**Product**
A six-rotor aircraft that carries a system camera for film and survey crews and folds up for transport.

**Who needs it and why**
- Two-person crews drive to a site, unpack, film and leave.
- They want to use the camera and battery packs they own.

**Volume**
- 1,500 aircraft a year.

**What it must work with**
- Camera with lens: up to 0.9 kg, 1/4-20 tripod thread.
- Battery: 22.2 V, 12 Ah lithium pack, 170 × 72 × 60 mm, 1.5 kg. Some crews use packs 0.5 kg heavier.
- Transport case: 650 × 550 × 550 mm inside. The aircraft goes in with its camera fitted.

**Flight**
- Take-off mass: 9 kg at most, with the heavier pack.
- Hover: about 1,000 W with the standard pack, for at least 10 minutes.
- If one rotor stops, the aircraft must still be able to come down under power.

**Picture**
- The camera turns full circle without end, tilts from 10° above level to straight down, and rolls 20° each way.
- It counters airframe movements of 90°/s that build up in 0.2 s.
- With the camera level, nothing of the aircraft shows up to 30° above the lens axis, in any direction.
- Vibration from the rotors must be kept away from the camera.

**Handling**
- Folding and unfolding by hand, without tools.
- The aircraft stands on its own feet, with the camera clear of the ground.
- It survives a landing at three times its weight, on both sides at once.

**Environment**
- Outdoors in dry weather, 0 to 40 °C.

## Design

**What the limits mean in newtons**

At 9 kg the aircraft weighs 88 N. If one rotor stops, the opposite one has to idle to keep balance, so four rotors must carry everything: 22 N each. I take a 381 mm propeller on a 500 W motor. With half the electrical power reaching the air, thrust is (250 W × √(2 × 1.2 × 0.114 m²))^⅔, just over 25 N. Four give 100 N and six give 150 N.

A landing at three times the weight puts 265 N on the ground, or 132 N a side.

**Where the rotors sit**

The rotors stand on a 900 mm circle, so neighbours are about 450 mm apart and their tips pass with at least 64 mm between them. Each rotor leans 3° sideways, in alternate directions. In hover that adds 12 N × sin 3° × 0.45 m = 0.28 N m of turning moment per rotor, in the same sense as its own reaction, so the aircraft answers better in yaw.

**Six arms into a 650 × 550 case**

Arms that swing flat to a tangent would put each motor √(142² + 313²) = 344 mm from the centre. That hexagon is 596 mm across its flats, too wide for the case before pods are added. So the arms hang down, on level hinges 142 mm from the centre. The two side arms come to rest on the legs after 83°, and are the widest: 142 + 58 + 21 + 51 = 272 mm each side. The others fold 90°.

Hanging arms also suit the load. Thrust lifts the arm and presses its flange against the hinge bracket, so the lock only stops the arm from drooping. A knob on top turns 76° and hooks behind a tab on the arm. A ball plunger clicks it shut.

**Two plates, not one**

An arm brings 25 N × 0.313 m = 7.8 N m to its hinge. Two 2 mm plates, with a 40 mm gap, take this as a pair of in-plane forces of about 190 N. A single plate would have to take it in bending. Moulded pegs on the brackets carry the shear, so the M2.5 screws only clamp. The space between the plates holds the power board and the lead loops.

The arm tube is carbon, 25 mm with a 1 mm wall. At the mouth of its root socket the moment is 7 N m, and 7,000 / 435 mm³ = 16 MPa.

**Legs that leave the picture**

Fixed legs would cross the picture as the camera turns. Each leg therefore lifts through 75°, which puts all of its skid at least 36° above a level lens. The rear propeller tips come nearest to the picture, at about 35°.

A servo on the leg's own pivot fails on the ground: the foot stands 136 mm outside the pivot, and 44 N × 0.136 m = 6 N m against the servo's 2 N m peak. Instead the servo turns a pair of 29 mm cranks, which move the leg through 49 mm links. With the leg down, the crank is 7° past dead centre and rests on steel studs. A hard landing gives 18 N m at the pivot. The links act 30 mm from it, so each carries 300 N. The driven crank's bearing is rated at 840 N static, and the servo sees none of this load.

To lift a leg of about 0.2 kg at 250 mm takes 0.5 N m. The crank turns 155° for the leg's 75°, so the servo gives about half of that on average, against 1.2 N m rated. Ball plungers hold the legs down when the aircraft is carried without power.

**Keeping the picture still**

Geared servos have play: half a degree moves the picture by 87 mm at 10 m. All three gimbal axes use the same direct-drive joint instead: a 50 mm torque motor of 0.3 N m, with 0.55 N m peak, on two thin ball bearings and a hollow shaft for the leads.

- Pan: about 2 kg at 90 mm radius is 0.016 kg m². Reaching 90°/s in 0.2 s takes 0.13 N m.
- Roll and tilt turn less mass, so they need less. The camera sits on a slide with 5 mm of trim each way. Even 5 mm off balance is only 0.9 kg × 9.81 × 5 mm = 0.04 N m.

Tilt has a second bearing in the far arm of its yoke. The roll motor sits behind the camera, so that it balances the lens about the pan axis.

Many cameras have no locating hole beside the tripod thread, so a pin can't keep them square. A 2 mm rubber facing on the slide does. Squeezed by 0.3 mm, it presses with an estimated 100 N and holds 100 N × 0.5 × 8 mm = 0.4 N m, three times what pan needs for the whole gimbal.

**One soft-mounted frame for camera and battery**

Isolating the gimbal alone would put 2.2 kg on the dampers. I hang the battery on the same rails, which makes about 4 kg on twelve silicone balls. For the same balls the natural frequency falls by √(4 / 2.2), about a quarter. Camera and battery also balance each other: 2.2 kg × 70 mm forward against 1.5 kg × 80 mm aft. The rest shifts the centre of mass by less than 5 mm. A keeper screw at each corner catches the frame if the balls tear.

**How the pieces are made**

- Plates are routed from carbon fibre plate and tubes are sawn from carbon stock. They need no moulds.
- Sockets, pods, brackets and knobs come six to an aircraft, 9,000 a year, which suits moulding in glass-filled nylon. They get draft and even walls, and precise holes are drilled afterwards.
- Below its carbon top plate, the gimbal's structural pieces are aluminium, mostly milled or turned, because bearings and motor pilots need bored seats.
- Blades are moulded in the same nylon. At the motor's unloaded 8,880 rpm a 7.8 g blade pulls 0.0078 × 0.089 × 930² = 600 N on its steel sleeve. Beside the sleeve's hole that is 600 / 20.4 mm² = 29 MPa, without notch or fatigue, so these roots need a spin test.

The motors' windings and magnets, servos, bearings, slip ring, fuses and avionics are bought.

**Leads that fold with the arm**

A power lead and a signal lead run through each tube to a speed controller in the pod. They cross the hinge about 21 mm above its axis, so folding draws 21 × π/2 = 33 mm. A loop round the frame's pillar supplies it. Six rotors at 500 W draw 135 A, and accessories up to 9 A. The main plugs are rated at 150 A.

A short could start a fire, so each arm has its own fuse on the power board. At 500 W it carries 22.5 A, three quarters of its 30 A, and a fault in one arm stops only one rotor. The red main lead has a slow 200 A fuse under the bottom plate, because 144 A / 0.75 = 192 A. The last 140 mm to the battery plug lie ahead of this fuse and rely on their insulation. That stays open until they get an abrasion-proof sleeve or the fuse moves to the plug.

**Order of assembly and service**

Brackets, pillars and power board go on the bottom plate, then the leg units. The wired arms are pinned and plugged in. The ring plate with its knobs closes the frame, and the star cover with the folding satellite mast goes on top. Payload frame and gimbal follow from below, then camera and battery. To change an arm, take off star cover, ring plate and hub cover, pull two plugs, unwind the leads from the pillar and remove one M4 screw.

**Check against the brief**

- Take-off mass, 9 kg: to be tested. The budget is 7.3 kg, or 7.8 with the heavier pack. The aircraft may well come out nearer 7.9 and 8.4 kg.
- Hover at 1,000 W: a slight miss, unless the first weighing is kind. The estimate is 950 W at 7.3 kg, but 1,070 W at 7.9 kg. At that mass it needs a 410 mm propeller: 1,070 × 381 / 410 = 994 W. Its tips pass 35 mm apart, about 34° above the lens, and its blades pull harder, so their roots need a spin test first.
- Ten minutes: to be tested. 80% of 266 Wh at 1,070 W lasts 12 minutes.
- One rotor stopped: thrust suffices, 100 N against 88 N. Heading control will be poor, so the flight controller must put staying level first. To be tested.
- Case: met, at about 550 × 460 × 470 mm against 650 × 550 × 550 mm, with mast, arms and blades folded.
- Folding without tools: met. The knobs open with about 7 N, the mast's collar with three turns, and the blades swing by hand.
- Camera angles: met, with endless pan, 15° up, 120° down and 25° of roll each way.
- Countering 90°/s: met on torque; tuning to be tested.
- Clear picture: met in level hover with the legs up, 35° against 30°. Leaning back more than about 5° brings a rear tip below 30°, and somewhat more lean to a side does the same with a skid. So lean must be limited while filming, or the gimbal hung lower, on longer legs.
- Vibration: to be tested.
- Ground clearance: met only with the camera held level, 29 mm under its thumb screw. Tilted more than about 20° down, the lens hood would touch. So the flight controller must level the camera as it lowers the legs, and keep it level until they lift again. From straight down that takes a second at 90°/s, and the legs take 155 / 60 = 2.6 s. Without power nothing holds the tilt axis, so it needs a hand-worked lock, which isn't drawn yet.
- Hard landing: to be tested. The crank's bearing has a margin of more than two; clamps, pins and dampers need a drop test.
- Camera and battery: met for the camera as drawn, and for packs of the standard size with 7 mm bullet poles. For packs with other plugs it is a slight miss. The rubber facing needs no locating hole, only the tripod thread. For packs without 7 mm bullet poles, adapter leads must come in the box, made for the plug that the crew names in its order. The model lacks them so far. They must be rated at 150 A, against a peak of 144 A, and go on the pack first, so that the anti-spark plug still closes the circuit. A pack whose own plug carries less than 150 A must have it changed. The cradle has room for 53 mm left of the tripod thread and 81 mm right; wider bodies need a wider yoke. The buyer has yet to name the cameras, and the heavier packs' size.
- Dry weather, 0 to 40 °C: motor and controller heat to be tested. The motors are open for cooling and would not suit rain.

The aircraft has no stop button, because the rotors must not stop in flight by mistake. A guarded switch on the pilot's transmitter stops all six.

Open weak spot: the leg detents need grease. Dry, they take an estimated 0.7 N m of the servo's 1.2. The grease and its renewal interval have to be laid down before release.

**The propeller waits for the first weighing**

Up to about 7.55 kg the 381 mm propeller is enough: 950 W × (7.55 / 7.3)^1.5 = 1,000 W. Above that, the blades of the 410 mm one have to be drawn and their roots proved in the spin test too. The model that follows doesn't have them.

design.py (build123d, millimetres) builds the pieces and their assembly, and ends with product, the parts list, where each made piece names the folder of its shop programs. Part 1 of 4:

FILE: design.py
"""Folding six-rotor camera aircraft with retracting legs and a three-axis gimbal. The nose points to -y, +x is its left."""
import math
from collections import defaultdict, namedtuple

from build123d import *


LAMINATE = "phenolic laminate"
CARBON_PLATE = "carbon fibre epoxy plate, 3K twill, E 45 GPa or more"
CARBON_TUBE = "carbon fibre epoxy, roll-wrapped tube or pultruded rod, E 70 GPa or more"
DRAFT = 0.7
CLEAR = {2: 2.4, 2.5: 2.9, 3: 3.4, 4: 4.05, 5: 5.1}  # hole for each screw
BEARING_SEAT = 0.005  # off the radius of an outer ring, for N7
wide_washer_t = 0.8
boss_t = 5  # two diameters of M2.5 thread, in nylon
rib_root, lid_root = 1.2, 1  # inside corners of the hangers and of the joints' covers: half their wall
PITCH = {2: 0.4, 2.5: 0.45, 3: 0.5, 4: 0.7, 5: 0.8}
PIN_TIGHT, PIN_SLIP, dowel_depth = 2.98, 3.03, 5  # reamed for a 3 mm dowel

# Detents of arm locks and legs: a bonded ball plunger, z from under its collar
plunger_d, plunger_len, plunger_collar, plunger_ball, plunger_travel, plunger_set = 5, 5, 1, 4, 1, 0.2  # set: pressed in when it has clicked
detent_face, detent_ball = plunger_collar + 0.2, plunger_collar + plunger_travel - plunger_set - plunger_ball / 2

# Centre frame
ARMS = 6
plate_t, deck, frame_gap = 2, 377, 40  # deck: top of the bottom plate
roof = deck + frame_gap
tip_r, tip_w, ring_r, ring_bore, tongue_r = 136, 32, 113, 93.5, 74
pillar_r, pillar_d, pillar_flange, pillar_lip = 80.5, 5, 8, 2
star_r, star_valley, star_slot = 90, 53, (21, 65, 7)
column_r, column_y = 118, 14
hub_r, hub_lift, hub_h, hub_wall, board_t, standoff_h = 52, 4, 20, 1.8, 1.6, 12
hub_posts = [(24, a) for a in (30, 150, 270)]  # radius, angle
arm_fuse, arm_fuse_at = (16, 7, 11), (33, 51)  # radius, and angle from its arm
main_fuse, main_fuse_at, main_fuse_lead = (56, 18, 16), (10, 94), 11  # main_fuse_lead: how far its leads lie under the plate
outlet_x, outlet_y, outlet, xt60_pitch = 38, 13, (16, 15.6, 8.2), 7.2  # XT60 sockets for the arms
accessory_ys, main_lead, main_lead_hole, throttle_plug, controller_plug = (-11, -1, 9), (6, 19.5), 4.8, (40, 0), (44, 284)
volts, motor_watts, phase_amps = 22.2, 500, 40
inertial_y, inertial, retract_box_y = 88, (31, 41, 26), -48
mast_screw_y, mast_floor, mast_pivot, mast_ear, mast_d, mast_top = 10, 8, 12, 4.5, 4, 612  # mast_ear: the foot's top, above the pivot
heel_w, heel_d, heel_top, heel_socket, seat_disc_r = 6, 8, 20, 10, 17
mast_pitch, mast_collar_d, mast_collar_h, mast_grip_h, mast_lift = 1, 14, 12, 7, 3  # the locking collar, M8 x 1; mast_lift frees the hinge
mast_lead, mast_ties = 3, (70, 130)  # heights above the pivot

# Arm: x along it from the hinge
hinge_r, hinge_z, rise, side_lean = 142, deck + 5, 4, 3
fold, side_fold = 90, 83.32  # the two side arms come to rest on the legs
tube_d, tube_wall, thick_wall, tube_lift = 25, 1, 1.5, 21
socket_len, socket_r, flange_t, lug_r, lug_w, tab_w, tab_top, root_rivet = 34, 15.2, 3, 6.4, 21.8, 12, 42.5, 17
cheek_in, cheek_out, bracket_len = 11, 14.5, 29
peg_x, peg_y, peg_d, peg_h = -15, 13.6, 3, 1.8  # these carry the arm's shear into both plates
power_lead, signal_lead, lead_y, tie_w = 5, 2, 5, 2.5
comb, comb_lead, comb_top, comb_play = (-27.6, -24.8), 19, 30, 0.7  # the wall that guides the two leads
power_grip, signal_grip = (2, -1.5), (-2.5, 1.5)  # where they pass the grommet, from the tube's axis
loop_x, power_loop, signal_loop = 83.5, (24, 21), (19, 16)  # their service loops round the pillar: middle and half axes
knob_r, knob_turn, knob_tail, knob_head, knob_under, knob_top, hook_r = 126, 76, 13, 25, 6.5, 17, 14.6
hook_nip, hook_ramp, spigot_d, spigot_play, wave_gap, knob_detent = 0.04, -13, 6, 0.2, 0.5, 10.2  # hook_ramp: the angle where it ends
motor_x, grommet_d = 313, 18

# Pod and motor: z along the rotor, from the tube's axis
pod_r, pod_wall, pod_h, pod_mouth, pod_seat, pod_rivet = 31, 2.7, 6, 62, 35, 49
pod_socket_r, pod_band, pod_blend, pod_root = 14.8, 15.3, 7, 1  # the ring runs on along the socket as a band; radii beside and above their joint
tube_len = motor_x - pod_seat
bolt_r, bolt_angles = 26.5, (45, 135, 225, 315)
pod_lug_r, pod_lug_at = 5, 27.6
esc_r, pad_t, pad_gap, lamp_x, lead_z = 27.5, 2, 1.5, -7, 0.6  # the soft pad is squeezed by more than board, pad and ribs can stray together
bullet_d, bullet_h, bullet_head = 3.5, 6, 4  # connectors of the phase leads
damper_d, damper_lip, damper_squeeze, sleeve_d, washer_t = 5.7, 1, 0.2, 4, 0.5
sink_r, sink_t, fin_h, fins, cover_t = 30.5, 2, 4.5, 36, 1.5
base_z, base_t, base_deck, stator_z, stator_d, stator_h, stator_bore = 6, 2.5, 10.5, 15, 41, 14, 14
stator_top, teeth, magnets = stator_z + stator_h, 24, 22
bell_r, bell_seat, bell_web, bell_top, fan_slots = 23, 31.5, 33, 37, 12
shaft_d, pilot_d, pilot_top, bar_t, bar_screw, blade_pivot, blade_root_t, cap_t = 4, 8, 40, 6, 9.5, 22.5, 3, 2
blade_z = bell_top + bar_t + washer_t + blade_root_t / 2
cap_z = blade_z + blade_root_t / 2 + wave_gap
blade_sleeve, sleeve_sunk, sleeve_flange = 6, 1, 0.5  # the steel sleeve that a blade swings on
blade_root_r, cap_end_r, blade_swing = 6.5, 5.5, (-126, 130)  # until its edges meet the cap
# Blade rows: x from its pivot, leading edge, trailing edge, land at the edges, crown, pitch angle.
blade_neck = [(7, 6.5, -6.5, 3, 0, 0), (14, 8, -9, 2.1, 0.7, 5), (22, 11, -14.5, 1.1, 1.3, 13), (30, 14, -20, 0.8, 1.2, 19)]
blade_span = [blade_neck[-1], (76, 12, -16, 0.7, 0.9, 12.5), (122, 9.5, -12, 0.7, 0.55, 8.5), (168, 7, -8.5, 0.7, 0.3, 6.5)]

# Landing gear: x outward and y up, from the leg's pivot
leg_x, leg_len, leg_splay, leg_swing = 75, 334, 24, 75
skid_d, skid_len, buffer_r, buffer_len, buffer_floor = 18, 460, 14, 34, 4
leg_z = buffer_r + leg_len * math.cos(math.radians(leg_splay))
rail_d, rail_x, rail_z, rail_len = 12, 77.5, 363, 186
rail_at, block_top = (rail_x - leg_x, rail_z - leg_z), deck - plate_t - leg_z
servo_at, crank_len, link_len, link_pin, spring_pin, crank_turn = (47, 31), 29, 49, 45, 30, 155
stud_d, stud_washer, stud_reach = 7, 0.8, 25  # the cranks' stops: the heads of M4 screws, locked through the plates
crank_detent, dimple_angle, ramp_angle, ramp_start, ramp_r = 20, 118, 20, 2, 6  # a plunger's ball climbs a ramp on each crank, and drops into a dimple
spline_d, spline_root, spline_teeth, spline_len = 5.9, 5.4, 25, 3.8  # standard servo output, 25 teeth with an M3 centre screw
servo_boss, servo_reach, servo_lug = 13, 4.7, 5.5  # from the case's top to the shoulder of its spline, and to its lugs
stub_d, journal_d, race_d, race_w, race_flange = 6, 10, 19, 5, 1  # the idler crank's stub; the driven crank's journal in its F6800 bearing
servo_holes = [(servo_at[0] + x, servo_at[1] + y) for x in (-34, 14) for y in (-5, 5)]  # standard servo, 48 x 10
block_holes, block_half, block_screw = [(1, 31), (19, 50)], 24, 11
gear_plate_t, link_t, link_y, crank_t, servo_frame_t = 3, 3, 15.4, 4, 12
crank_y = block_half - detent_face - crank_t
holder_r, holder_seat, holder_end, holder_flat, holder_relief = 15, 26, 62, 7, 14
tee_h, tee_seat, tee_half, tee_r, collar_at, collar_w, collar_eye = 72, 14, 13, 11.5, 140, 8, 19
spring_d, spring_wire, spring_coils, spring_free = 6.5, 0.7, 80, 68

# Payload frame
hanger_y, hanger_web, hanger_rib, hanger_foot, hanger_toe = 83, 2.5, 11.5, (31, 45), 50
seat_z, ball_h, ball_neck = 272, 11, 7
carrier_z = seat_z + ball_h
balls, ball_lip = [(123, 95), (106, 100), (117, 117)], 1.5  # a keeper screw runs through the last
low_rail_x, low_rail_z, low_rail_len, saddle_screw, saddle_w = 68, carrier_z - rail_d / 2, 260, 11, 9
cross_y, tray_y, strap_ys, strap_w = 121, 62, (28, 92), 16
battery, battery_y = (72, 170, 60), 80
pole_x, pole_z, pole_len, pole_pin, pole_shroud, red_nose, black_nose = 14, 46, 12, 7, 13, 11, 10
box, box_x, box_z = (54, 15, 36), 89, 334

# Gimbal
pan_y, gimbal_z, gimbal_t, gimbal_w, foot_x = -70, 235, 3, 14, 106
foot_ys = (-cross_y, -35)  # the gimbal hangs from the front cross plate and from a tie plate ahead of the legs
joint_r, joint_bore, joint_len, shield_top, joint_top, joint_board_z, joint_board_r = 29, 50, 24, 29, 45, 37, 21
joint_shaft, joint_way, output_d, output_len = 12, 6, 26, 11
housing_pilot, output_pilot, pilot_len, pilot_play = 30, 10, 1.5, 0.03
encoder_d, encoder_h, encoder_gap, shim_t, clip_t = 20, 4, 1, 0.5, 1.1  # the angle sensor lies beside the magnet's rim
stop_r, roll_stops, tilt_stops = 25.5, (152, -152), (-92, -165)  # stop pins, by their angle from the plate's arm
roll_range, tilt_range = (-27.3, 27.3), (-61.6, 122)  # from pin to pin; the controller keeps within 25 degrees of roll, and 15 up to 120 down
# Tipped up to its pin by hand, the camera has its card door below the idler arm
mount_pcd, output_pcd, lid_pcd, board_screw = 40, 19, 54, 16
pan_hub_d, pan_hub_h, head_h, drop_w, drop_back, drop_t, drop_foot = 42, 19, 19, 30, 14, 18, 111
head_top = gimbal_z - output_len - pan_hub_h
roll_z, tilt_y, arm_t, yoke_t, yoke_h = 80, -104, 8, 12, 26
drop_screws, drop_dowels = [(x, z) for x in (-8, 8) for z in (116, 126)], [(0, 114.5), (0, 128.5)]
controller, controller_z, controller_screw = (34, 23, 26), 121, 12
yoke_back = drop_back + arm_t - output_len
yoke_left, yoke_right = 65, -96  # off centre, so that the camera balances the tilt motor
yoke_screw, yoke_dowel, cradle_dowels = 4, 9.5, (-1, 23)
cheek_t, cradle_z, cradle_t, cradle_screws = 6, 44, 6, (-8, 30)
cradle_front, cradle_rear = -16, 40
cradle_left, cradle_right = yoke_left + arm_t - output_len - cheek_t, -87
idler_boss, idler_seat, idler_mouth, idler_float = 16, 4, 30, 0.5
lens_x, lens_back, lens_len, tripod_y = -6, -109, 98, -75
slide_w, slide_ends, slide_flange, slide_trim = 12, (-19, 7), 1.5, 5  # the camera's slide, which trims the tilt balance either way
facing_t, facing_gap = 2, 1.7  # the rubber on the slide, free and squeezed under the camera
camera_left, camera_socket = 50, 2  # from the tripod socket
sensor, sensor_at, sensor_screw = (24, 14, 6), (6, -25), 9  # the camera's inertial sensor, on the motor cheek


# ---------------------------------------------------------------- ways of drawing
def polar(r, angle):
    return r * math.cos(math.radians(angle)), r * math.sin(math.radians(angle))


def circle_of(pcd, count, start=45):
    return [polar(pcd / 2, start + 360 * k / count) for k in range(count)]


def level(z):
    return Plane.XY.offset(z)


def outline(points, plane=Plane.XY):
    """A face through corners (x, y) or (x, y, radius)."""
    if sum(a[0] * b[1] - b[0] * a[1] for a, b in zip(points, [*points[1:], points[0]])) < 0:
        points = points[::-1]
    corners, ends = [Vector(*p[:2]) for p in points], []
    for k, (p, at) in enumerate(zip(points, corners)):
        back, on = (corners[k - 1] - at).normalized(), (corners[(k + 1) % len(points)] - at).normalized()
        half, r = math.radians(back.get_angle(on)) / 2, p[2] if len(p) > 2 else 0
        ends.append((at + back * (r / math.tan(half)), at + (back + on).normalized() * (r / math.sin(half) - r), at + on * (r / math.tan(half))) if r else (at,))
    edges = []
    for this, following in zip(ends, ends[1:] + ends[:1]):
        if len(this) == 3:
            edges.append(Edge.make_three_point_arc(*this))
        if (this[-1] - following[0]).length > 1e-6:
            edges.append(Edge.make_line(this[-1], following[0]))
    face = Face(Wire(edges))
    return plane * (face if face.normal_at().Z > 0 else -face)


def both_sides(half):
    """Corners given for y > 0, and their mirror image."""
    return [*half, *[(p[0], -p[1], *p[2:]) for p in half[::-1] if p[1]]]


def left_and_right(half):
    """Corners given for x > 0, and their mirror image."""
    return [*half, *[(-p[0], *p[1:]) for p in half[::-1] if p[0]]]


def oblong(x0, x1, y0, y1, r=0, plane=Plane.XY):
    return outline([(x0, y0, r), (x1, y0, r), (x1, y1, r), (x0, y1, r)], plane)


def disc(r, at=(0, 0), plane=Plane.XY):
    return plane * (Pos(*at) * Face(Wire.make_circle(r)))


def lever(r0, r1, length):
    """Two round ends, length apart along x, and the tangents between them."""
    angle = math.degrees(math.acos((r0 - r1) / length))
    near, far = Vector(*polar(r0, angle)), Vector(*polar(r1, angle)) + Vector(length, 0)
    low = lambda p: Vector(p.X, -p.Y)
    return Face(Wire([Edge.make_three_point_arc(near, (-r0, 0), low(near)), Edge.make_line(low(near), low(far)), Edge.make_three_point_arc(low(far), (length + r1, 0), far), Edge.make_line(far, near)]))


def around(shape, angles):
    return [Rot(0, 0, a) * shape for a in angles]


def evenly(count, start=0):
    return [start + 360 * k / count for k in range(count)]


def blended(face, r, where):
    """The face with those corners rounded for which where(x, y) holds."""
    face = face.faces()[0]
    face = face.fillet_2d(r, [v for v in face.vertices() if where(v.X, v.Y)])
    return face if face.normal_at().Z > 0 else -face


def pad(sketch, amount, draft=0, mode=Mode.ADD):
    """Extrudes each face along its normal; with draft, the sides lean in from the face."""
    solids = []
    for face in sketch if isinstance(sketch, list) else sketch.faces():
        normal = face.normal_at() * math.copysign(1, amount)
        solid = Solid.extrude(face, normal * abs(amount))
        sides = [f for f in solid.faces() if abs(f.normal_at().dot(normal)) < 0.5]
        solids.append(solid.draft(sides, Plane(face.center(), z_dir=normal), draft) if draft else solid)
    add(solids, mode=mode)


def pocket(face, amount, draft=0):
    pad(face, amount, draft, Mode.SUBTRACT)


def rounded_pocket(face, amount, draft, r):
    """A pocket whose walls meet its floor in a radius."""
    with BuildPart() as core:
        pad(face, amount, draft)
        fillet(core.faces().sort_by(Axis(face.center(), face.normal_at() * amount))[-1].edges(), r)
    add(core.part, mode=Mode.SUBTRACT)


def turned(profile, plane=Plane.XY, mode=Mode.ADD):
    """Revolves corners (radius, z) about the plane's z."""
    return revolve(outline(profile, Plane(plane.origin, x_dir=plane.x_dir, z_dir=-plane.y_dir)), Axis(plane.origin, plane.z_dir), mode=mode)


def sleeve(bore, outer, z0, z1, edge=0):
    """Profile of a ring; edge chamfers the outside."""
    rim = [(outer / 2 - edge, z0), (outer / 2, z0 + edge), (outer / 2, z1 - edge), (outer / 2 - edge, z1)] if edge else [(outer / 2, z0), (outer / 2, z1)]
    return [(bore / 2, z0), *rim, (bore / 2, z1)]


def lean(height, draft=DRAFT):
    return abs(height) * math.tan(math.radians(draft))


Bore = namedtuple("Bore", "at along d depth kind", defaults=["plain"])  # kind: plain, reamed, dowel (blind, reamed), floor (flat-ended), tapped (through) or blind (tapped)
UP, DOWN, RUN_OUT = (0, 0, 1), (0, 0, -1), 1.6


def drill(holes):
    """Cuts each hole from its mouth. A blind thread has its core hole and the drill's point beyond it."""
    for hole in holes:
        r, profile = hole.d / 2, [(0, hole.depth)]
        if hole.kind == "blind":
            core = (hole.d - PITCH[hole.d]) / 2
            profile = [(core, hole.depth), (core, hole.depth + RUN_OUT), (0, hole.depth + RUN_OUT + 0.6 * core)]
        if hole.kind == "dowel":
            profile = [(r - 0.1, hole.depth), (r - 0.1, hole.depth + 0.5), (0, hole.depth + 0.5 + 0.6 * (r - 0.1))]
        turned([(0, 0), (r, 0), (r, hole.depth), *profile], Plane(hole.at, z_dir=hole.along), Mode.SUBTRACT)


def through(points, d, top, depth=None):
    """Upright holes, down from the height top."""
    pocket([disc(d / 2, p, level(top)) for p in points], -(depth or top))


ALONG_X = Plane.YZ  # its x is y, its y is z


def front(y):
    """The plane whose x is x and whose y is z; it looks toward -y."""
    return Plane.XZ.offset(-y)


# ---------------------------------------------------------------- centre frame
ARM_ANGLES = evenly(ARMS)
pillars = [polar(pillar_r, a) for a in ARM_ANGLES]
columns, pegs = ([tuple(Vector(r, y).rotate(Axis.Z, a))[:2] for a in ARM_ANGLES for y in (-half, half)] for r, half in ((column_r, column_y), (hinge_r + peg_x, peg_y)))


def frame_outline():
    tip = outline(both_sides([(100, 35), (tip_r, tip_w / 2, 3)]))
    return blended(disc(ring_r) + around(tip, ARM_ANGLES), 20, lambda x, y: abs(math.hypot(x, y) - ring_r) < 0.01)


def make_ring_plate():
    tongue = outline(both_sides([(tongue_r, 7, 3), (100, 19)]))
    opening = blended(disc(ring_bore) - around(tongue, ARM_ANGLES), 6, lambda x, y: math.hypot(x, y) > ring_bore - 0.01)
    with BuildPart() as plate:
        pad(frame_outline() - opening, plate_t)
        through(pillars + columns, CLEAR[2.5], plate_t)
        through(pegs, peg_d + 0.1, plate_t)
        through([polar(knob_r - spigot_play / 2, a) for a in ARM_ANGLES], spigot_d + spigot_play, plate_t)  # the locked arm pulls the spigot against the outer side
        through([polar(knob_r - knob_detent, a) for a in ARM_ANGLES], plunger_d + 0.1, plate_t)
    return plate.part


def make_star_cover():
    spoke = [(star_r, -9.5, 5), (star_r, 9.5, 5), (*polar(star_valley, 23), 5), (*polar(star_valley, 37), 5)]
    corners = [(*tuple(Vector(x, y).rotate(Axis.Z, a))[:2], r) for a in ARM_ANGLES for x, y, r in spoke]
    inner, outer, width = star_slot
    with BuildPart() as cover:
        pad(outline(corners), plate_t)
        pocket(around(oblong(inner, outer, -width / 2, width / 2, 2.5), ARM_ANGLES), plate_t)
        through(pillars + [(0, -mast_screw_y), (0, mast_screw_y)], CLEAR[2.5], plate_t)
    return cover.part


def make_bottom_plate():
    window = outline(both_sides([(66, 13, 5), (92, 22, 5)]))
    with BuildPart() as plate:
        pad(frame_outline(), plate_t)
        pocket(around(window, (30, 150, 210, 270, 330)), plate_t)
        pocket([oblong(s * 20, s * 32, y, y + 6, 2.5) for s in (-1, 1) for y in (80, 90)], plate_t)  # for cable ties
        pocket(oblong(-11, 11, -18, 28, 3), plate_t)  # accessory sockets and main leads
        through(pillars + columns + [polar(*p) for p in hub_posts], CLEAR[2.5], plate_t)
        through(pegs, peg_d + 0.1, plate_t)
        through([(x, y) for x in (-rail_x, rail_x) for y in (-block_screw, block_screw)], CLEAR[3], plate_t)
    return plate.part


pillar_profile = [(0, 0), (pillar_flange / 2, 0), (pillar_flange / 2, pillar_lip), (pillar_d / 2, pillar_lip), (pillar_d / 2, frame_gap - pillar_lip), (pillar_flange / 2, frame_gap - pillar_lip), (pillar_flange / 2, frame_gap), (0, frame_gap)]
pillar_holes = [Bore((0, 0, 0), UP, 2.5, 7, "blind"), Bore((0, 0, frame_gap), DOWN, 2.5, 7, "blind")]


def make_pillar():
    with BuildPart() as pillar:
        turned(pillar_profile)
        drill(pillar_holes)
    return pillar.part


# The bracket's origin is the hinge's middle
bracket_low, bracket_high = deck - hinge_z, roof - hinge_z
bracket_holes = [Bore((column_r - hinge_r, y, z), way, 2.5, 7, "blind") for y in (-column_y, column_y) for z, way in ((bracket_low, UP), (bracket_high, DOWN))]
bracket_holes += [Bore((0, cheek_out, 0), (0, -1, 0), CLEAR[4], 2 * cheek_out)]


def lead_guide():
    """The bracket's cross wall, with a slot for each lead to slide in; their edges are rounded."""
    with BuildPart() as wall:
        for z in (bracket_low, comb_top):
            pad(oblong(*comb, -cheek_in - 1, cheek_in + 1), z, DRAFT)
        for y, d in ((lead_y, power_lead), (-lead_y, signal_lead)):
            r, floor = d / 2 + comb_play, comb_lead - d / 2 - 0.1
            pocket(outline([(y - r, floor, r - 0.2), (y + r, floor, r - 0.2), (y + r + 0.3, comb_top + 1), (y - r - 0.3, comb_top + 1)], ALONG_X.offset(comb[0] - 1)), 5)
        fillet([e for e in wall.edges() if abs(e.center().Y) < cheek_in and 1 < e.center().Z < comb_top - 1 and e.bounding_box().size.X < 0.5], 0.8)
    return wall.part


def make_hinge_bracket(drilled=True):
    low, high = bracket_low, bracket_high
    stop = lambda z: -flange_t / math.cos(math.radians(rise)) - lean(z, rise)  # the raised socket bears here
    side = outline([(-bracket_len + lean(low), low), (0, low), (2.5, 4.3), (stop(9), 9), (stop(high), high), (-bracket_len + lean(high), high), (-bracket_len, 0)], front(20)) + disc(-low, plane=front(20))
    with BuildPart() as bracket:
        for s in (-1, 1):
            for z in (low, high):
                pad(oblong(-bracket_len - 1, 6, s * cheek_in, s * cheek_out), z, DRAFT)
        pad(side, 40, mode=Mode.INTERSECT)
        for z in (low, high):
            pad([disc(3.1, (column_r - hinge_r, y)) for y in (-column_y, column_y)], z, DRAFT)
            pad([oblong(-9.8, -7, s * (cheek_in + 1), s * 17) for s in (-1, 1)], z, DRAFT)  # stiffening ribs
            for y in (-peg_y, peg_y):
                pad(disc(2.4, (peg_x, y)), z, DRAFT)
                turned([(0, 0), (peg_d / 2, 0), (peg_d / 2 - 0.03, peg_h - 0.4), (peg_d / 2 - 0.35, peg_h), (0, peg_h)], Plane((peg_x, y, z), z_dir=(0, 0, z)))
        add(lead_guide())
        for s in (-1, 1):
            with BuildPart() as brace:  # the slanted rib on each cheek
                for z in (low, high):
                    pad(oblong(column_r - hinge_r, -8, s * (cheek_out - 1), s * (cheek_out + 0.9)), z, DRAFT)
                pad(outline([(-8, low), (-8, 4), (column_r - hinge_r, high - 3), (column_r - hinge_r, low)], front(20)), 40, mode=Mode.INTERSECT)
        for z, depth in ((high, -21), (low, 16)):
            pocket([disc(1.025, (column_r - hinge_r, y), level(z)) for y in (-column_y, column_y)], depth, 0.55)
        if drilled:
            drill(bracket_holes)
    return bracket.part


def make_lock_knob():
    """Its hook turns behind the tab of the raised socket. A ramp draws the arm up tight, and the plunger's ball clicks into the tail post."""
    wedge = outline(both_sides([(-knob_tail, 4.8, 4), (knob_head, 11, 5)]), level(knob_under))
    r, apex = hook_r + lean(5, 1), detent_ball + plunger_ball / math.sqrt(2)
    notch = left_and_right([(0, apex), (apex - detent_face, detent_face), (2, detent_face), (5, detent_face + 1.7), (5, 0)])  # a V between two lead-ins
    with BuildPart() as knob:
        pad((wedge & oblong(10.5, 30, -20, 20, plane=level(knob_under))).faces()[0], 1 - knob_under, 1)
        pocket(Rot(0, 0, hook_ramp) * outline([(r, -20), (r, r, r), (-2, r), (-2, -20)]), knob_under, 1)
        pad((wedge & oblong(10.5, 15, tab_w / 2, 20, plane=level(knob_under))).faces()[0], 1 - knob_under, 1)  # meets the tab when shut
        pocket(oblong(17.3, 22.6, -7, 7, 1.5, level(1)), knob_under - 1, 1)
        pad(disc(4.2, plane=level(knob_under)), -knob_under, 1)
        pad(disc(spigot_d / 2), -plate_t - wave_gap, 1)  # the screw clamps its washer on this spigot
        pad(oblong(-knob_detent - 1.3, -knob_detent + 1.3, -3.8, 3.8, 0.8, level(knob_under)), 0.5 - knob_under, 1)
        pocket(outline(notch, ALONG_X.offset(-knob_tail)), 5)
        pad(wedge, 2.5, 1)
        pad(oblong(-knob_tail + 0.4, knob_head - 1, -4.6, 4.6, 4, level(knob_under + 2.5)), knob_top - knob_under - 2.5, 1.5)
        pocket([oblong(x, x + 7, -2.5, 2.5, 1.5, level(knob_top)) for x in (-10.4, -2, 6.4, 14.8)], knob_under + 2.5 - knob_top, 1.5)
        pocket(disc(1.2, plane=level(-plate_t - wave_gap)), 10)
    return knob.part


def make_hub_board(drilled=True):
    pins = (-xt60_pitch / 2, xt60_pitch / 2)
    with BuildPart() as board:
        pad(disc(hub_r), board_t)
        through([polar(*p) for p in hub_posts], 2.7, board_t)
        if drilled:
            through([(x, y) for x in pins for y in accessory_ys], 4.5, board_t)
            through([(s * main_lead[0], main_lead[1]) for s in (-1, 1)], main_lead_hole, board_t)
            pocket([hole for y in pins for hole in around(disc(1.35, (outlet_x - outlet[0] / 2, outlet_y + y)), ARM_ANGLES)], board_t)
    return board.part


hub_board_top = hub_lift + board_t
hub_cover_r = hub_r + 4
hub_notches = [*around(outline([(outlet_y - 17, -1), (outlet_y + 10, -1), (outlet_y + 9, 15.5, 2), (outlet_y - 16, 15.5, 2)], ALONG_X.offset(40)), ARM_ANGLES),
               Rot(0, 0, controller_plug[1]) * outline(left_and_right([(3.3, -1), (2.8, 13, 2)]), ALONG_X.offset(40))]


def make_hub_cover():
    r, top = hub_cover_r, hub_h
    with BuildPart() as cover:
        turned([(r - hub_wall, 0), (r, 0), (r - lean(top, 1.5), top, 3), (0, top), (0, top - hub_wall), (r - hub_wall - lean(top - hub_wall, 1.5), top - hub_wall, 1.2)])
        pocket(hub_notches, 20)
        pad([disc(3, polar(*p), level(top - hub_wall)) for p in hub_posts], hub_board_top + standoff_h + hub_wall - top, DRAFT)
        through([polar(*p) for p in hub_posts], CLEAR[2.5], top, top - hub_board_top - standoff_h)
    return cover.part


mast_foot_holes = [Bore((-7, 0, mast_pivot), (1, 0, 0), CLEAR[3], 4), Bore((3, 0, mast_pivot), (1, 0, 0), 3, 4, "tapped")]


def make_mast_foot(drilled=True):
    with BuildPart() as foot:
        pad(oblong(-7, 7, -14, 14, 4), 4)
        pad(oblong(-7, 7, -5, 5), mast_floor)
        pad([oblong(s * (heel_w / 2 + 0.05), s * 7, -5, 5) for s in (-1, 1)], mast_pivot + mast_ear)
        through([(0, -mast_screw_y), (0, mast_screw_y)], 2.5, 4)
        if drilled:
            drill(mast_foot_holes)
    return foot.part


heel_r, heel_flat_top, heel_bore, heel_thread = heel_d / 2, mast_ear + mast_lift, mast_d + 0.05, mast_ear - mast_pitch
heel_profile = [(0, -heel_r), (heel_r, -heel_r), (heel_r, heel_top - 0.7), (heel_r - 0.7, heel_top), (0, heel_top)]
heel_holes = [Bore((0, heel_w / 2, 0), (0, -1, 0), 3.2, heel_w)]


def make_mast_heel():
    """Its origin is the pivot. The square corner stands on the foot's floor, the round one lets it fold toward x; the shank is threaded for the collar."""
    r, floor = heel_r, heel_top - heel_socket
    with BuildPart() as heel:
        turned(heel_profile)
        pocket([oblong(-r, r, s * heel_w / 2, s * r, plane=level(-r)) for s in (-1, 1)], r + heel_flat_top)
        pocket(oblong(0, r, -r, 0, plane=front(r)) - disc(r, plane=front(r)), heel_d)
        turned([(0, floor - 0.3 * heel_bore), (heel_bore / 2, floor), (heel_bore / 2, heel_top), (0, heel_top)], mode=Mode.SUBTRACT)
        drill(heel_holes)
    return heel.part


mast_collar_profile = [(heel_r, 0), (mast_collar_d / 2 - 0.3, 0), (mast_collar_d / 2, 0.3), (mast_collar_d / 2, mast_grip_h), (heel_r + 1.2, mast_collar_h), (heel_r, mast_collar_h)]


def make_mast_collar():
    """Knurled. Screwed down on the ears of the foot, it draws the heel against its pivot and blocks the hinge."""
    with BuildPart() as collar:
        turned(mast_collar_profile)
    return collar.part


mast_base = roof + 2 * plate_t
mast_start = mast_base + mast_pivot + heel_top - heel_socket
mast_len = mast_top - mast_start


def make_tube(d, wall, length, holes=()):
    with BuildPart() as tube:
        turned(sleeve(d - 2 * wall, d, 0, length))
        drill(holes)
    return tube.part


def make_mast_rod():
    return make_tube(mast_d, mast_d / 2, mast_len)


def make_mast_seat():
    with BuildPart() as seat:
        turned([(mast_d / 2 + 0.03, -9), (3.6, -9), (3.9, 0, 1), (seat_disc_r, 0), (seat_disc_r - 0.1, 2.2), (0, 2.2), (0, 0), (mast_d / 2 + 0.03, 0)])
    return seat.part


def make_satellite_disc():
    with BuildPart() as unit:
        turned([(0, 0), (27, 0, 1.5), (27, 6, 3), (14, 10, 30), (0, 10)])
    return unit.part


def make_case(size, screw=0, r=3):
    """A cased unit, standing on z = 0, with a seam round it; screw: how far its two M2.5 holes lie from the middle."""
    x, y, z = size
    with BuildPart() as case:
        pad(oblong(-x / 2, x / 2, -y / 2, y / 2, r), z)
        chamfer(case.edges().group_by(Axis.Z)[-1], 0.8)
        pocket(oblong(-x, x, -y, y, plane=level(z / 3)) - oblong(0.4 - x / 2, x / 2 - 0.4, 0.4 - y / 2, y / 2 - 0.4, r, level(z / 3)), 0.5)
        if screw:
            through([(-screw, 0), (screw, 0)], CLEAR[2.5], z)
    return case.part


def xt60(grow=0):
    """Keyed section of an XT60 connector."""
    w, h = outlet[1] / 2 + grow, outlet[2] / 2 + grow
    return outline(both_sides([(-w, h), (w - 2.6, h), (w, h - 2.6)]))


def make_xt60_socket():
    with BuildPart() as socket:
        pad(xt60(), outlet[0])
        pocket(level(outlet[0]) * xt60(-0.8), -7)
    return socket.part


def make_xt60_plug():
    with BuildPart() as plug:
        pad(xt60(), 8)
        pad(xt60(-0.79), -7)
    return plug.part


# ---------------------------------------------------------------- arm, motor and propeller
TUBE_AXIS = Plane((0, 0, tube_lift), x_dir=(0, 1, 0), z_dir=(1, 0, 0))
socket_holes = [Bore((root_rivet, socket_r, tube_lift), (0, -1, 0), 3.1, 2 * socket_r), Bore((0, lug_w / 2, 0), (0, -1, 0), CLEAR[4], lug_w)]
seat_r = tube_d / 2 + 0.03  # bonded seat of a tube, at its floor


def make_root_socket(drilled=True):
    """Its origin is the hinge's middle. The flange stops it when raised, the heel when folded."""
    w = lug_w / 2
    gusset = outline([(0, -lug_r), (8, -6.25), (socket_len - 0.5, 8.5), (socket_len - 0.5, 13), (0, 13)], front(20)) + disc(lug_r, plane=front(20))
    flange = outline(left_and_right([(w - 0.2, 0), (w - 0.2, 11), (socket_r, 13), (socket_r, 27), (tab_w / 2 + 2, 37), (tab_w / 2, 38), (tab_w / 2, tab_top, 1)]), ALONG_X) + disc(socket_r, (0, tube_lift), ALONG_X)
    knob_axis = (Rot(0, rise, 0) * Pos(knob_r - hinge_r, 0, 0)).position
    with BuildPart() as socket:
        for s in (-1, 1):
            pad(outline([(-8, s * (w - 3.1)), (0, s * (w - 3.2)), (socket_len, s * (w - 2.8)), (socket_len, s * (w - 0.4)), (0, s * w), (-8, s * (w - 0.1))], level(-8)), 22)
        pad(gusset, 40, mode=Mode.INTERSECT)
        pad(disc(4.4, plane=front(w - 1)), lug_w - 2)
        pad(flange, -flange_t)
        turned([(0, 0), (socket_r, 0), (socket_r - lean(socket_len), socket_len), (0, socket_len)], TUBE_AXIS)
        with BuildPart() as crown:  # the tab's face is round about the knob's axis
            pad(disc(hook_r + hook_nip, plane=Plane(knob_axis, z_dir=Vector(0, 0, 1).rotate(Axis.Y, rise))), 50)
            pad(oblong(-tab_w / 2, tab_w / 2, 34, tab_top - 0.5, plane=ALONG_X), 2, mode=Mode.INTERSECT)
        turned([(0, -flange_t), (grommet_d / 2, -flange_t), (grommet_d / 2, 0), (seat_r, 0), (seat_r + lean(socket_len, 0.55), socket_len), (0, socket_len)], TUBE_AXIS, Mode.SUBTRACT)
        pocket(disc(1.95, plane=front(w)), lug_w, 0.55)  # cored, and then drilled
        if drilled:
            drill(socket_holes)
    return socket.part


def make_cable_grommet():
    """It caps the tube and grips both leads, so that they move with the arm."""
    web = 3.5
    with BuildPart() as grommet:
        turned([(0, -1.5), (10.5, -1.5, 0.8), (10.5, 0), (grommet_d / 2 + 0.04, 0), (grommet_d / 2 + 0.04, flange_t), (grommet_d / 2 + 0.6, flange_t), (grommet_d / 2 - 0.5, flange_t + 2), (7, flange_t + 2), (7, web - 1.5), (0, web - 1.5)])
        pocket([disc(d / 2 - 0.1, at, level(-1.5)) for d, at in ((power_lead, power_grip), (signal_lead, signal_grip))], web)
    return grommet.part


def arm_tube_holes(hand):
    """The pod's rivet is turned by the rotor's sideways lean."""
    way = Vector(0, 1, 0).rotate(Axis.Z, hand * side_lean)
    return [Bore((tube_d / 2, 0, root_rivet), (-1, 0, 0), 3.1, tube_d), Bore(tuple(way * (tube_d / 2) + Vector(0, 0, motor_x - pod_rivet)), tuple(-way), 3.1, tube_d)]


def make_arm_tube(hand):
    return make_tube(tube_d, tube_wall, tube_len, arm_tube_holes(hand))


bolts = [polar(bolt_r, a) for a in bolt_angles]
pod_holes = [Bore((-pod_rivet, 0, 15), DOWN, 3.1, 30)]
esc_z, pod_top, pod_tie_x = -pod_h + pad_gap, base_z - damper_lip - washer_t, -24.3
pod_windows, pod_window_len = [oblong(s * 1.6, s * 11.7, -3.2, 3.2, 2.5, ALONG_X.offset(-pod_seat)) for s in (-1, 1)], 10.5  # one for each lead; their tie bears between the two
pod_lugs = [disc(pod_lug_r, polar(pod_lug_at, a)) for a in bolt_angles]


def make_motor_pod(drilled=True):
    """Ring, band and socket are one solid over the ring's whole height."""
    inner, clear = pod_r - pod_wall, sink_r + 0.2 + pod_root
    ring = blended(disc(pod_r) + oblong(1 - pod_mouth, 0, -pod_band, pod_band, 1), pod_blend, lambda x, y: abs(math.hypot(x, y) - pod_r) < 0.01 and abs(abs(y) - pod_band) < 0.01)
    with BuildPart() as pod:
        turned([(0, -pod_mouth), (pod_socket_r, -pod_mouth), (pod_socket_r, -20), (0, -20)], ALONG_X)
        for s, z in ((-1, -pod_h), (1, pod_top)):
            turned([(0, z), (clear, z, pod_root), (clear + 0.3, s * 16), (0, s * 16)], mode=Mode.SUBTRACT)  # room for heat sink and motor
            pad(ring, z, 1)
            pad(disc(3.4, (-pod_rivet, 0), level(s * 13.5)), s * 1.5)
        turned([(0, -pod_h), (inner + 0.1, -pod_h), (inner, 0), (inner + 0.1, pod_top), (0, pod_top)], mode=Mode.SUBTRACT)
        for z in (-pod_h, pod_top):
            pad([disc(3.6, p) for p in bolts], z, 1)
            pad([(lug - disc(inner + 0.8)).face() for lug in pod_lugs], z, 1)
        for z in (esc_z + board_t, 1):
            pad(around(oblong(bolt_r - 6, bolt_r - 2, -1.5, 1.5), bolt_angles), z)  # these hold the board down
        through(bolts, CLEAR[3], pod_h, 2 * pod_h)
        turned([(0, -pod_mouth), (seat_r + lean(pod_mouth - pod_seat, 0.55), -pod_mouth), (seat_r, -pod_seat), (0, -pod_seat)], ALONG_X, Mode.SUBTRACT)
        pocket(pod_windows, pod_window_len, DRAFT)
        if drilled:
            drill(pod_holes)
    return pod.part


def esc_outline():
    notch = oblong(bolt_r - 3.75, bolt_r + 8, -3.75, 3.75, 3.7)
    return disc(esc_r) - around(notch, bolt_angles)


vents = [polar(15, a) for a in (210, 180, 150, 30, 0, -30)]  # in the motor's base: three for the phase leads, three for cooling air
phase_pads, power_pads, signal_pad = [polar(15, a) for a in (-60, 0, 60)], [(-19, 2), (-19, 10)], (-18.5, -lead_y)


def make_esc_board(drilled=True):
    with BuildPart() as board:
        pad(esc_outline(), board_t)
        if drilled:
            through(phase_pads + power_pads, 3, board_t)
    return board.part


def make_thermal_pad():
    """Gap filler, 3 W/m K, Shore 00 35. It is the spring that holds the board against the pod's ribs, with about 140 N."""
    with BuildPart() as sheet:
        pad(esc_outline(), pad_t)
        through([(lamp_x, 0)], 6, pad_t)
        through(phase_pads + power_pads, 6.5, pad_t)  # clear of the solder joints, and over the rims of their wells
    return sheet.part


def make_phase_socket():
    """It stands on the board, and its tail is soldered in."""
    with BuildPart() as socket:
        turned([(0, -board_t - 0.6), (1.45, -board_t - 0.6), (1.45, 0), (2.3, 0), (2.3, bullet_h), (bullet_d / 2 + 0.3, bullet_h), (bullet_d / 2, bullet_h - 0.3), (bullet_d / 2, 0.5), (0, 0.5)])
    return socket.part


def make_phase_plug():
    """Its lead leaves the sleeved head toward -x."""
    with BuildPart() as plug:
        turned([(0, 1), (bullet_d / 2 - 0.5, 1), (bullet_d / 2, 1.6), (bullet_d / 2, bullet_h), (0, bullet_h)])
        pad(oblong(-4, 2.5, -2.5, 2.5, 2, level(bullet_h)), bullet_head)
    return plug.part


def make_tie(thick, thin, apart):
    """Drawn tight round two leads, or a rod and a lead; its origin is the thick one's axis."""
    loop = lambda wall: lever(thick / 2 + wall, thin / 2 + wall, apart)
    with BuildPart() as tie:
        pad(loop(0.9) - loop(0), tie_w)
        pad(oblong(apart - 3, apart + 0.5, thin / 2 + 0.6, thin / 2 + 3.4, 0.5), tie_w)  # head
    return tie.part


cover_screws = [(0, -bolt_r), (0, bolt_r)]
sink_holes = [Bore((*p, -sink_t - fin_h), UP, d, sink_t + fin_h, "tapped") for points, d in ((bolts, 3), (cover_screws, 2.5)) for p in points]


def lugged_disc():
    return blended(disc(sink_r) + pod_lugs, 2, lambda x, y: abs(math.hypot(x, y) - sink_r) < 0.01 and abs(y) > 1)


def solder_wells(r):
    (x, y0), (_, y1) = power_pads
    return [*[disc(r, p) for p in phase_pads], oblong(x - r, x + r, y0 - r, y1 + r, r)]


def make_heat_sink(drilled=True):
    clear_of_bosses = [a for a in evenly(fins, 5) if all(abs(a - b) > 11 for b in (*bolt_angles, 90, 270, 165, 180))]
    with BuildPart() as sink:
        pad(lugged_disc() - oblong(sink_r - 0.15, sink_r + 1, -9, 9), -sink_t, 3)  # with a flat for the gate
        pad(around(oblong(19, sink_r - 0.4, -0.85, 0.85, plane=level(-sink_t)), clear_of_bosses), -fin_h, 3)
        pad([disc(3.3, p, level(-sink_t)) for p in bolts + cover_screws], -fin_h, 3)
        pocket(disc(3.2, (lamp_x, 0), level(-sink_t)), sink_t, 5)
        pad([level(-sink_t) * well for well in solder_wells(5.5)], -1.5, 3)
        pocket(solder_wells(4), -sink_t, 3)  # closed wells under the solder joints
        if drilled:
            drill(sink_holes)
    return sink.part


def make_pod_cover():
    with BuildPart() as cover:
        pad(lugged_disc(), -cover_t, 3)
        fillet(cover.edges().group_by(Axis.Z)[0], 0.9)
        through(cover_screws, CLEAR[2.5], 0, cover_t)
        through([(lamp_x, 0)], 4, 0, cover_t)
    return cover.part


def make_motor_damper():
    """Its lips are squeezed until the screw seats on the sleeve."""
    r, lip = sleeve_d / 2, damper_lip + damper_squeeze
    with BuildPart() as damper:
        turned([(r, -lip), (3.5, -lip), (3.5, 0), (damper_d / 2, 0), (damper_d / 2, base_t), (3.5, base_t), (3.5, base_t + lip), (r, base_t + lip)])
    return damper.part


def make_damper_sleeve():
    r, top = sleeve_d / 2, washer_t + base_t + 2 * damper_lip
    with BuildPart() as bush:
        turned([(1.6, 0), (3.5, 0), (3.5, washer_t), (r, washer_t), (r, top), (1.6, top)])
    return bush.part


base_top, seat_684 = base_z + base_t, 4.5 - BEARING_SEAT
motor_base_profile = [(20, base_z), (29.7, base_z), (30, base_z + 0.3), (30, base_top - 0.3), (29.7, base_top), (22.5, base_top), (22.5, base_deck + 1.7), (22.2, base_deck + 2), (8.5, base_deck + 2), (8.5, stator_z),
                      (stator_bore / 2, stator_z), (stator_bore / 2, stator_top - 0.5), (stator_bore / 2 - 0.5, stator_top), (4.8, stator_top), (seat_684, stator_top - 0.3), (seat_684, stator_top - 4), (3.8, stator_top - 4),
                      (3.8, base_deck + 4), (seat_684, base_deck + 4), (seat_684, base_deck + 0.3), (4.8, base_deck), (20, base_deck)]
motor_base_holes = [Bore((*p, base_z), UP, damper_d, base_t) for p in bolts] + [Bore((*p, base_deck), UP, 5, 2) for p in vents]


def make_motor_base():
    with BuildPart() as base:
        turned(motor_base_profile)
        drill(motor_base_holes)
    return base.part


def make_stator():
    r = stator_d / 2
    tooth = outline(both_sides([(11, 0.7), (r - 1.2, 0.7), (r - 0.9, 2), (r - 0.1, 2)]))
    with BuildPart() as stator:
        turned([(stator_bore / 2 + 0.3, 0), (12, 0), (12, stator_h), (stator_bore / 2 + 0.02, stator_h), (stator_bore / 2 + 0.02, 0.3)])
        pad(around(tooth, evenly(teeth)), stator_h)
        pad(around(outline(both_sides([(12.5, 1.4), (r - 1.5, 2.2)]), level(-2)), evenly(teeth)), stator_h + 4)  # coils
    return stator.part


def make_magnet_ring():
    with BuildPart() as ring:
        turned(sleeve(2 * bell_r - 2, 2 * bell_r, stator_z - 1, bell_seat))
        pad(around(oblong(stator_d / 2 + 0.3, bell_r - 0.7, -2.4, 2.4, plane=level(stator_z)), evenly(magnets)), stator_h)
    return ring.part


bell_profile = [(shaft_d / 2 + 0.3, bell_web), (20.5, bell_web), (20.5, bell_seat - 2), (bell_r - 1.32, bell_seat - 2), (bell_r - 1.02, bell_seat - 1.7), (bell_r - 1.02, bell_seat), (bell_r, bell_seat), (bell_r, bell_top - 0.8),
                (bell_r - 0.8, bell_top), (pilot_d / 2 - 0.02, bell_top), (pilot_d / 2 - 0.02, pilot_top - 0.4), (pilot_d / 2 - 0.4, pilot_top), (shaft_d / 2, pilot_top), (shaft_d / 2, bell_web + 0.3)]
fan_r, fan_w, fan_floor = 18, 3, 32.5
bar_screws = [(-bar_screw, 0), (bar_screw, 0)]


def make_motor_bell():
    with BuildPart() as bell:
        turned(bell_profile)
        pocket(around(oblong(fan_r - fan_w / 2, bell_r + 3, -fan_w / 2, fan_w / 2, fan_w / 2, level(fan_floor)), evenly(fan_slots, 15)), 5)
        through(bar_screws, 3, bell_top, bell_top - bell_web)
    return bell.part


clip_groove = (base_deck - 0.65, base_deck)
shaft_start, shaft_press, shaft_lead, shaft_collar = base_deck - 2, shaft_d + 0.03, 0.6, 5.5  # the bell's seat, which stays tight in a hot motor, and its lead-in

motor_shaft_profile = [(0, shaft_start), (1.7, shaft_start), (shaft_d / 2, shaft_start + 0.3), (shaft_d / 2, clip_groove[0]), (1.6, clip_groove[0]), (1.6, clip_groove[1]), (shaft_d / 2, clip_groove[1]), (shaft_d / 2, stator_top),
                       (shaft_collar / 2, stator_top), (shaft_collar / 2, bell_web), (shaft_press / 2, bell_web), (shaft_press / 2, pilot_top - shaft_lead), (1.7, pilot_top), (0, pilot_top)]


def make_motor_shaft():
    with BuildPart() as shaft:
        turned(motor_shaft_profile)
    return shaft.part


blade_pivots = [(-blade_pivot, 0), (blade_pivot, 0)]


def bridge_outline(end_r, middle_r):
    return blended(oblong(-blade_pivot - end_r, blade_pivot + end_r, -end_r, end_r, end_r) + disc(middle_r), 4, lambda x, y: abs(x) < middle_r and abs(abs(y) - end_r) < 0.01)


def make_blade_bar(drilled=True):
    with BuildPart() as bar:
        pad(bridge_outline(6, 8), bar_t)
        if drilled:
            through([(0, 0)], pilot_d, bar_t)
            through(bar_screws, CLEAR[3], bar_t)
            through(blade_pivots, 3, bar_t)
            through(blade_pivots, blade_sleeve + 0.05, bar_t, sleeve_sunk)
    return bar.part


def make_blade_sleeve():
    """Its screw clamps it solid in the bar, so that it alone takes the blade's pull. The flange holds the cap against the wave washer."""
    r, top = blade_sleeve / 2, cap_z + cap_t - bell_top - bar_t
    with BuildPart() as bush:
        turned([(1.6, -sleeve_sunk), (r - 0.15, -sleeve_sunk), (r, 0.15 - sleeve_sunk), (r, top), (4.25, top), (4.25, top + sleeve_flange), (1.6, top + sleeve_flange)])
    return bush.part


def make_blade_cap():
    post = cap_z - bell_top - bar_t
    with BuildPart() as cap:
        pad(bridge_outline(cap_end_r, 8.5), cap_t, 2)
        turned([(3.9, -post), (5.3, -post), (5.4, 0), (7, 0), (7, cap_t), (5.5, cap_t + 1.6, 2), (0, cap_t + 1.6), (0, 1.6), (3.7, 1.6)])
        pocket(disc(3.7), 1.6)
        pocket([oblong(s * 8, s * 17, -2.2, 2.2, 2.1) for s in (-1, 1)], cap_t)
        through(blade_pivots, blade_sleeve + 0.2, cap_t)
    return cap.part


def blade_section(row, hand):
    """Flat underside, crowned back, and a land at each edge."""
    x, lead, trail, land, crown, angle = row
    point = lambda y, lift: Vector(x, hand * y, y * math.tan(math.radians(angle)) + lift)
    back = Edge.make_bezier(point(lead, land / 2), point(0.7 * lead + 0.3 * trail, land / 2 + 2 * crown), point(trail, land / 2))
    corners = [point(trail, land / 2), point(trail, -land / 2), point(lead, -land / 2), point(lead, land / 2)]
    return Face(Wire([back, *[Edge.make_line(a, b) for a, b in zip(corners, corners[1:])]]))


def make_blade(hand):
    """hand 1 turns counter-clockwise, seen from above."""
    r = blade_root_r
    with BuildPart() as blade:
        pad(outline(both_sides([(-r, r, r), (blade_neck[0][0], r)]), level(-blade_root_t / 2)), blade_root_t)
        for rows in (blade_neck, blade_span):
            loft([blade_section(row, hand) for row in rows])
        through([(0, 0)], blade_sleeve + 0.2, blade_root_t / 2, blade_root_t)
    return blade.part


# ---------------------------------------------------------------- landing gear
# The linkage, with the leg down: crank and link have passed their line by 7 degrees, and the weight presses the cranks on their studs.
# Off the ground, a ball plunger in each plate holds them there: 0.22 N m greased, against 0.09 from the spring and the hanging leg. Dry, the servo passes them with 0.7 N m
leg_way = Vector(*polar(1, leg_splay - 90))
link_foot, servo_point = leg_way * link_pin, Vector(*servo_at)
span = servo_point - link_foot
knee = link_foot + span.normalized().rotate(Axis.Z, math.degrees(math.acos((link_len**2 + span.length**2 - crank_len**2) / (2 * link_len * span.length)))) * link_len
link_way, crank_way = (knee - link_foot).normalized(), (knee - servo_point).normalized()
crank_hub, crank_eye = 7, 4
crank_flank = crank_way.rotate(Axis.Z, -math.degrees(math.acos((crank_hub - crank_eye) / crank_len)))
stud_at = tuple(servo_point + crank_flank * (crank_hub + stud_d / 2) + crank_flank.rotate(Axis.Z, 90) * stud_reach)[:2]
plunger_at = tuple(servo_point + crank_way * crank_detent)[:2]


def make_retract_plate(journal=stub_d + 0.1):
    with BuildPart() as plate:
        pad(outline([(-10, block_top - 0.5, 3), (-10, -9, 8), (8, -9, 8), (62, 21, 10), (62, 42, 10), (44, block_top - 0.5, 6)]), gear_plate_t)
        pocket(outline([(2, 9, 3), (31, 22, 3), (2, 22, 3)]), gear_plate_t)
        through([(0, 0)], CLEAR[5], gear_plate_t)
        through([servo_at], journal, gear_plate_t)
        through([plunger_at], plunger_d + 0.1, gear_plate_t)
        through([stud_at], CLEAR[4], gear_plate_t)
        through([rail_at], rail_d + 0.3, gear_plate_t)
        through(block_holes, CLEAR[3], gear_plate_t)
    return plate.part


def make_servo_plate():
    """The aft plate of each pair; the driven crank's bearing is bonded in it."""
    return make_retract_plate(race_d + 0.05)


block_top_holes = [hole for y in (block_half - block_screw, block_half + block_screw) for hole in (
    Bore((rail_at[0], block_top, y), (0, -1, 0), CLEAR[3], block_top - rail_at[1]), Bore((*rail_at, y), (0, -1, 0), 3, rail_at[1] - 26, "tapped"))]
block_side_holes = [Bore((*p, z), way, 3, 7, "blind") for p in block_holes for z, way in ((0, UP), (2 * block_half, DOWN))]
block_relief = Bore((pillar_r - leg_x, block_top, block_half), (0, -1, 0), 6, block_top - rail_at[1])  # for the pillar's screw head


def make_retract_block(drilled=True):
    with BuildPart() as block:
        pad(outline([(-7, block_top, 1), (-7, 36, 3), (-4, 26, 2), (8, 26, 3), (23, 45, 10), (38, 51, 2), (38, block_top, 1)]), 2 * block_half)
        through([rail_at], rail_d + 0.05, 2 * block_half)
        drill(block_side_holes)
        if drilled:
            drill([*block_top_holes, block_relief])
    return block.part


servo_body = (servo_at[0] - 30, servo_at[0] + 10, servo_at[1] - 10, servo_at[1] + 10)  # standard servo, 40 x 20


def make_servo_frame():
    """It holds the servo behind the bearing. The spline centres the servo before its screws are tightened."""
    x0, x1, y0, y1 = servo_body
    with BuildPart() as frame:
        pad(outline([(-4, 26, 3), (10, 17, 4), (66, 17, 4), (66, 45, 4), (28, 45, 4), (24, 55, 3), (13, 55, 3), (10, 36, 4), (-4, 36, 3)]), servo_frame_t)
        pocket(oblong(x0 - 0.2, x1 + 0.2, y0 - 0.2, y1 + 0.2, 2.2), servo_frame_t)
        through(servo_holes, 3, servo_frame_t)
        through(block_holes, CLEAR[3], servo_frame_t)
    return frame.part


servo_face = block_half + gear_plate_t + servo_frame_t - servo_lug
crank_top = servo_face - servo_reach - crank_y  # the journal's end, which bears on the shoulder of the spline


def make_servo_case():
    """Its origin is the output's axis, in the top face; the case lies toward +z."""
    with BuildPart() as case:
        pad(oblong(-30, 10, -10, 10, 2), 35)
        turned(sleeve(0, servo_boss, 0.4 - servo_reach, 1, 0.4))
        pad(oblong(-37, 17, -9, 9, 2, level(servo_lug)), 2.5)
        through([(x - servo_at[0], y - servo_at[1]) for x, y in servo_holes], CLEAR[3], 20)
        for z in range(12, 27, 3):
            pocket([oblong(-26, 6, s * 9.2, s * 11, plane=level(z)) for s in (-1, 1)], 1.5)  # cooling ribs
        through([(0, 0)], 8.06, 2, 2 + servo_reach)
    return case.part


def spline(play=0):
    return [polar((d + play) / 2, a + step) for a in evenly(spline_teeth) for d, step in ((spline_root, 0), (spline_d, 180 / spline_teeth))]


def make_servo_output():
    with BuildPart() as output:
        turned(sleeve(0, 8, -servo_reach, 2))
        pad(outline(spline(), level(-servo_reach)), -spline_len)
        through([(0, 0)], 3, 3 - servo_reach, 3 + spline_len)
    return output.part


dimple_depth = detent_ball + plunger_ball / 2 / math.sin(math.radians(dimple_angle / 2)) - detent_face  # the ball rests on its cone
RAMP = Plane((crank_detent, ramp_start, crank_t), x_dir=(1, 0, 0), z_dir=(0, *polar(1, -ramp_angle)))  # z runs down the floor of one ramp, y into the crank
stub_fit, knee_fit, spline_play, journal_chamfer = stub_d - 0.02, 3.98, 0.04, 0.3
link_holes = [Bore((x, 0, link_t), DOWN, d, link_t, "reamed") for x, d in ((0, 5.03), (spring_pin, 2.98), (link_len, 4.03))]


def make_crank_blank(hub=0, journal=False):
    with BuildPart() as crank:
        pad(lever(crank_hub, crank_eye, crank_len), crank_t)
        if journal:
            shoulder = crank_t + detent_face - race_flange  # for the inner ring
            turned([(0, 0), (journal_d / 2 + 1, 0), (journal_d / 2 + 1, shoulder), (journal_d / 2, shoulder), (journal_d / 2, crank_top), (0, crank_top)])
        if hub:
            through([(0, 0)], hub, crank_top)
            through([(crank_len, 0)], knee_fit, crank_t)
    return crank.part


def detent_track():
    """The dimple, between two ramps of round section, so that a crank serves on either side."""
    mouth = dimple_depth * math.tan(math.radians(dimple_angle / 2))
    turned([(0, -dimple_depth), (mouth, 0), (0, 0)], Plane((crank_detent, 0, crank_t)), Mode.SUBTRACT)
    ramp = disc(ramp_r, (0, -ramp_r), RAMP.offset(-1))
    pocket([ramp, Pos(crank_detent, 0) * Rot(0, 0, 180) * Pos(-crank_detent, 0) * ramp], crank_hub)


def make_crank():
    """Its journal carries the links' thrust into the bearing; the servo's spline gives only torque."""
    with BuildPart() as crank:
        add(make_crank_blank(spline_root, journal=True))
        chamfer(crank.faces().sort_by(Axis.Z)[-1].outer_wire().edges(), journal_chamfer)
        detent_track()
        pocket(outline(spline(spline_play)), crank_top)
    return crank.part


def make_idler_crank():
    with BuildPart() as crank:
        add(make_crank_blank(stub_fit))
        detent_track()
    return crank.part


def make_link(drilled=True):
    with BuildPart() as link:
        pad(lever(5, 4, link_len), link_t)
        if drilled:
            drill(link_holes)
    return link.part


# Holder, tube, collar and T-joint have z along the leg and y along the skid
holder_profile = [(0, -8), (8, -8), (9, -7), (9, 12), (holder_r, holder_seat - 4), (holder_r, holder_end - 0.6), (holder_r - 0.6, holder_end), (tube_d / 2 + 0.55, holder_end), (tube_d / 2 + 0.03, holder_end - 0.5), (tube_d / 2 + 0.03, holder_seat),
                  (holder_relief / 2, holder_seat), (holder_relief / 2, holder_seat - 2), (0, holder_seat - 2)]
holder_holes = [Bore((0, holder_flat, 0), (0, -1, 0), 5.03, 2 * holder_flat, "reamed"), Bore((0, holder_r, link_pin), (0, -1, 0), 4.98, 2 * holder_r, "reamed")]
holder_flat_len = 17


def make_leg_holder():
    with BuildPart() as holder:
        turned(holder_profile)
        pocket([oblong(-12, 12, s * holder_flat, s * 12, plane=level(-8)) for s in (-1, 1)], holder_flat_len)
        drill(holder_holes)
    return holder.part


pivot_spacer_profile = sleeve(CLEAR[5], 10, 0, block_half - holder_flat - 0.1, 0.3)


def make_pivot_spacer():
    with BuildPart() as spacer:
        turned(pivot_spacer_profile)
    return spacer.part


leg_tube_len = leg_len - tee_seat - holder_seat
leg_tube_holes = [Bore((0, tube_d / 2, link_pin - holder_seat), (0, -1, 0), 5.1, tube_d)]


def make_leg_tube():
    return make_tube(tube_d, thick_wall, leg_tube_len, leg_tube_holes)


skid_tube_len = skid_len - 2 * buffer_floor
skid_holes = [Bore((skid_d / 2, 0, skid_tube_len / 2), (-1, 0, 0), 3.1, skid_d)]


def make_skid_tube():
    return make_tube(skid_d, tube_wall, skid_tube_len, skid_holes)


far_ear = 0.75 + boss_t


def clamp_holes(x, z, reach=0):
    """The screw across a clamp's slit: clear in the near ear, tapped in the far one."""
    return [Bore((x, 3.75 + reach, z), (0, -1, 0), CLEAR[2.5], 3.5 + reach), Bore((x, 0, z), (0, -1, 0), 2.5, far_ear + 0.05, "tapped")]


def clamp_ears(x0, x1):
    return [oblong(x0, x1, 0.75, 3.75), oblong(x0, x1, -far_ear, -0.75)]


tee_screw, skid_seat = (-18.5, tee_h - 5), skid_d / 2 + 0.03
tee_holes = [*clamp_holes(*tee_screw), Bore((tee_r, 0, 0), (-1, 0, 0), 3.1, 2 * tee_r)]
tee_bore = Bore((0, 0, tee_h), DOWN, tube_d, tee_h - tee_seat, "floor")
ALONG_Y = Plane((0, 0, 0), x_dir=(1, 0, 0), z_dir=(0, 1, 0))
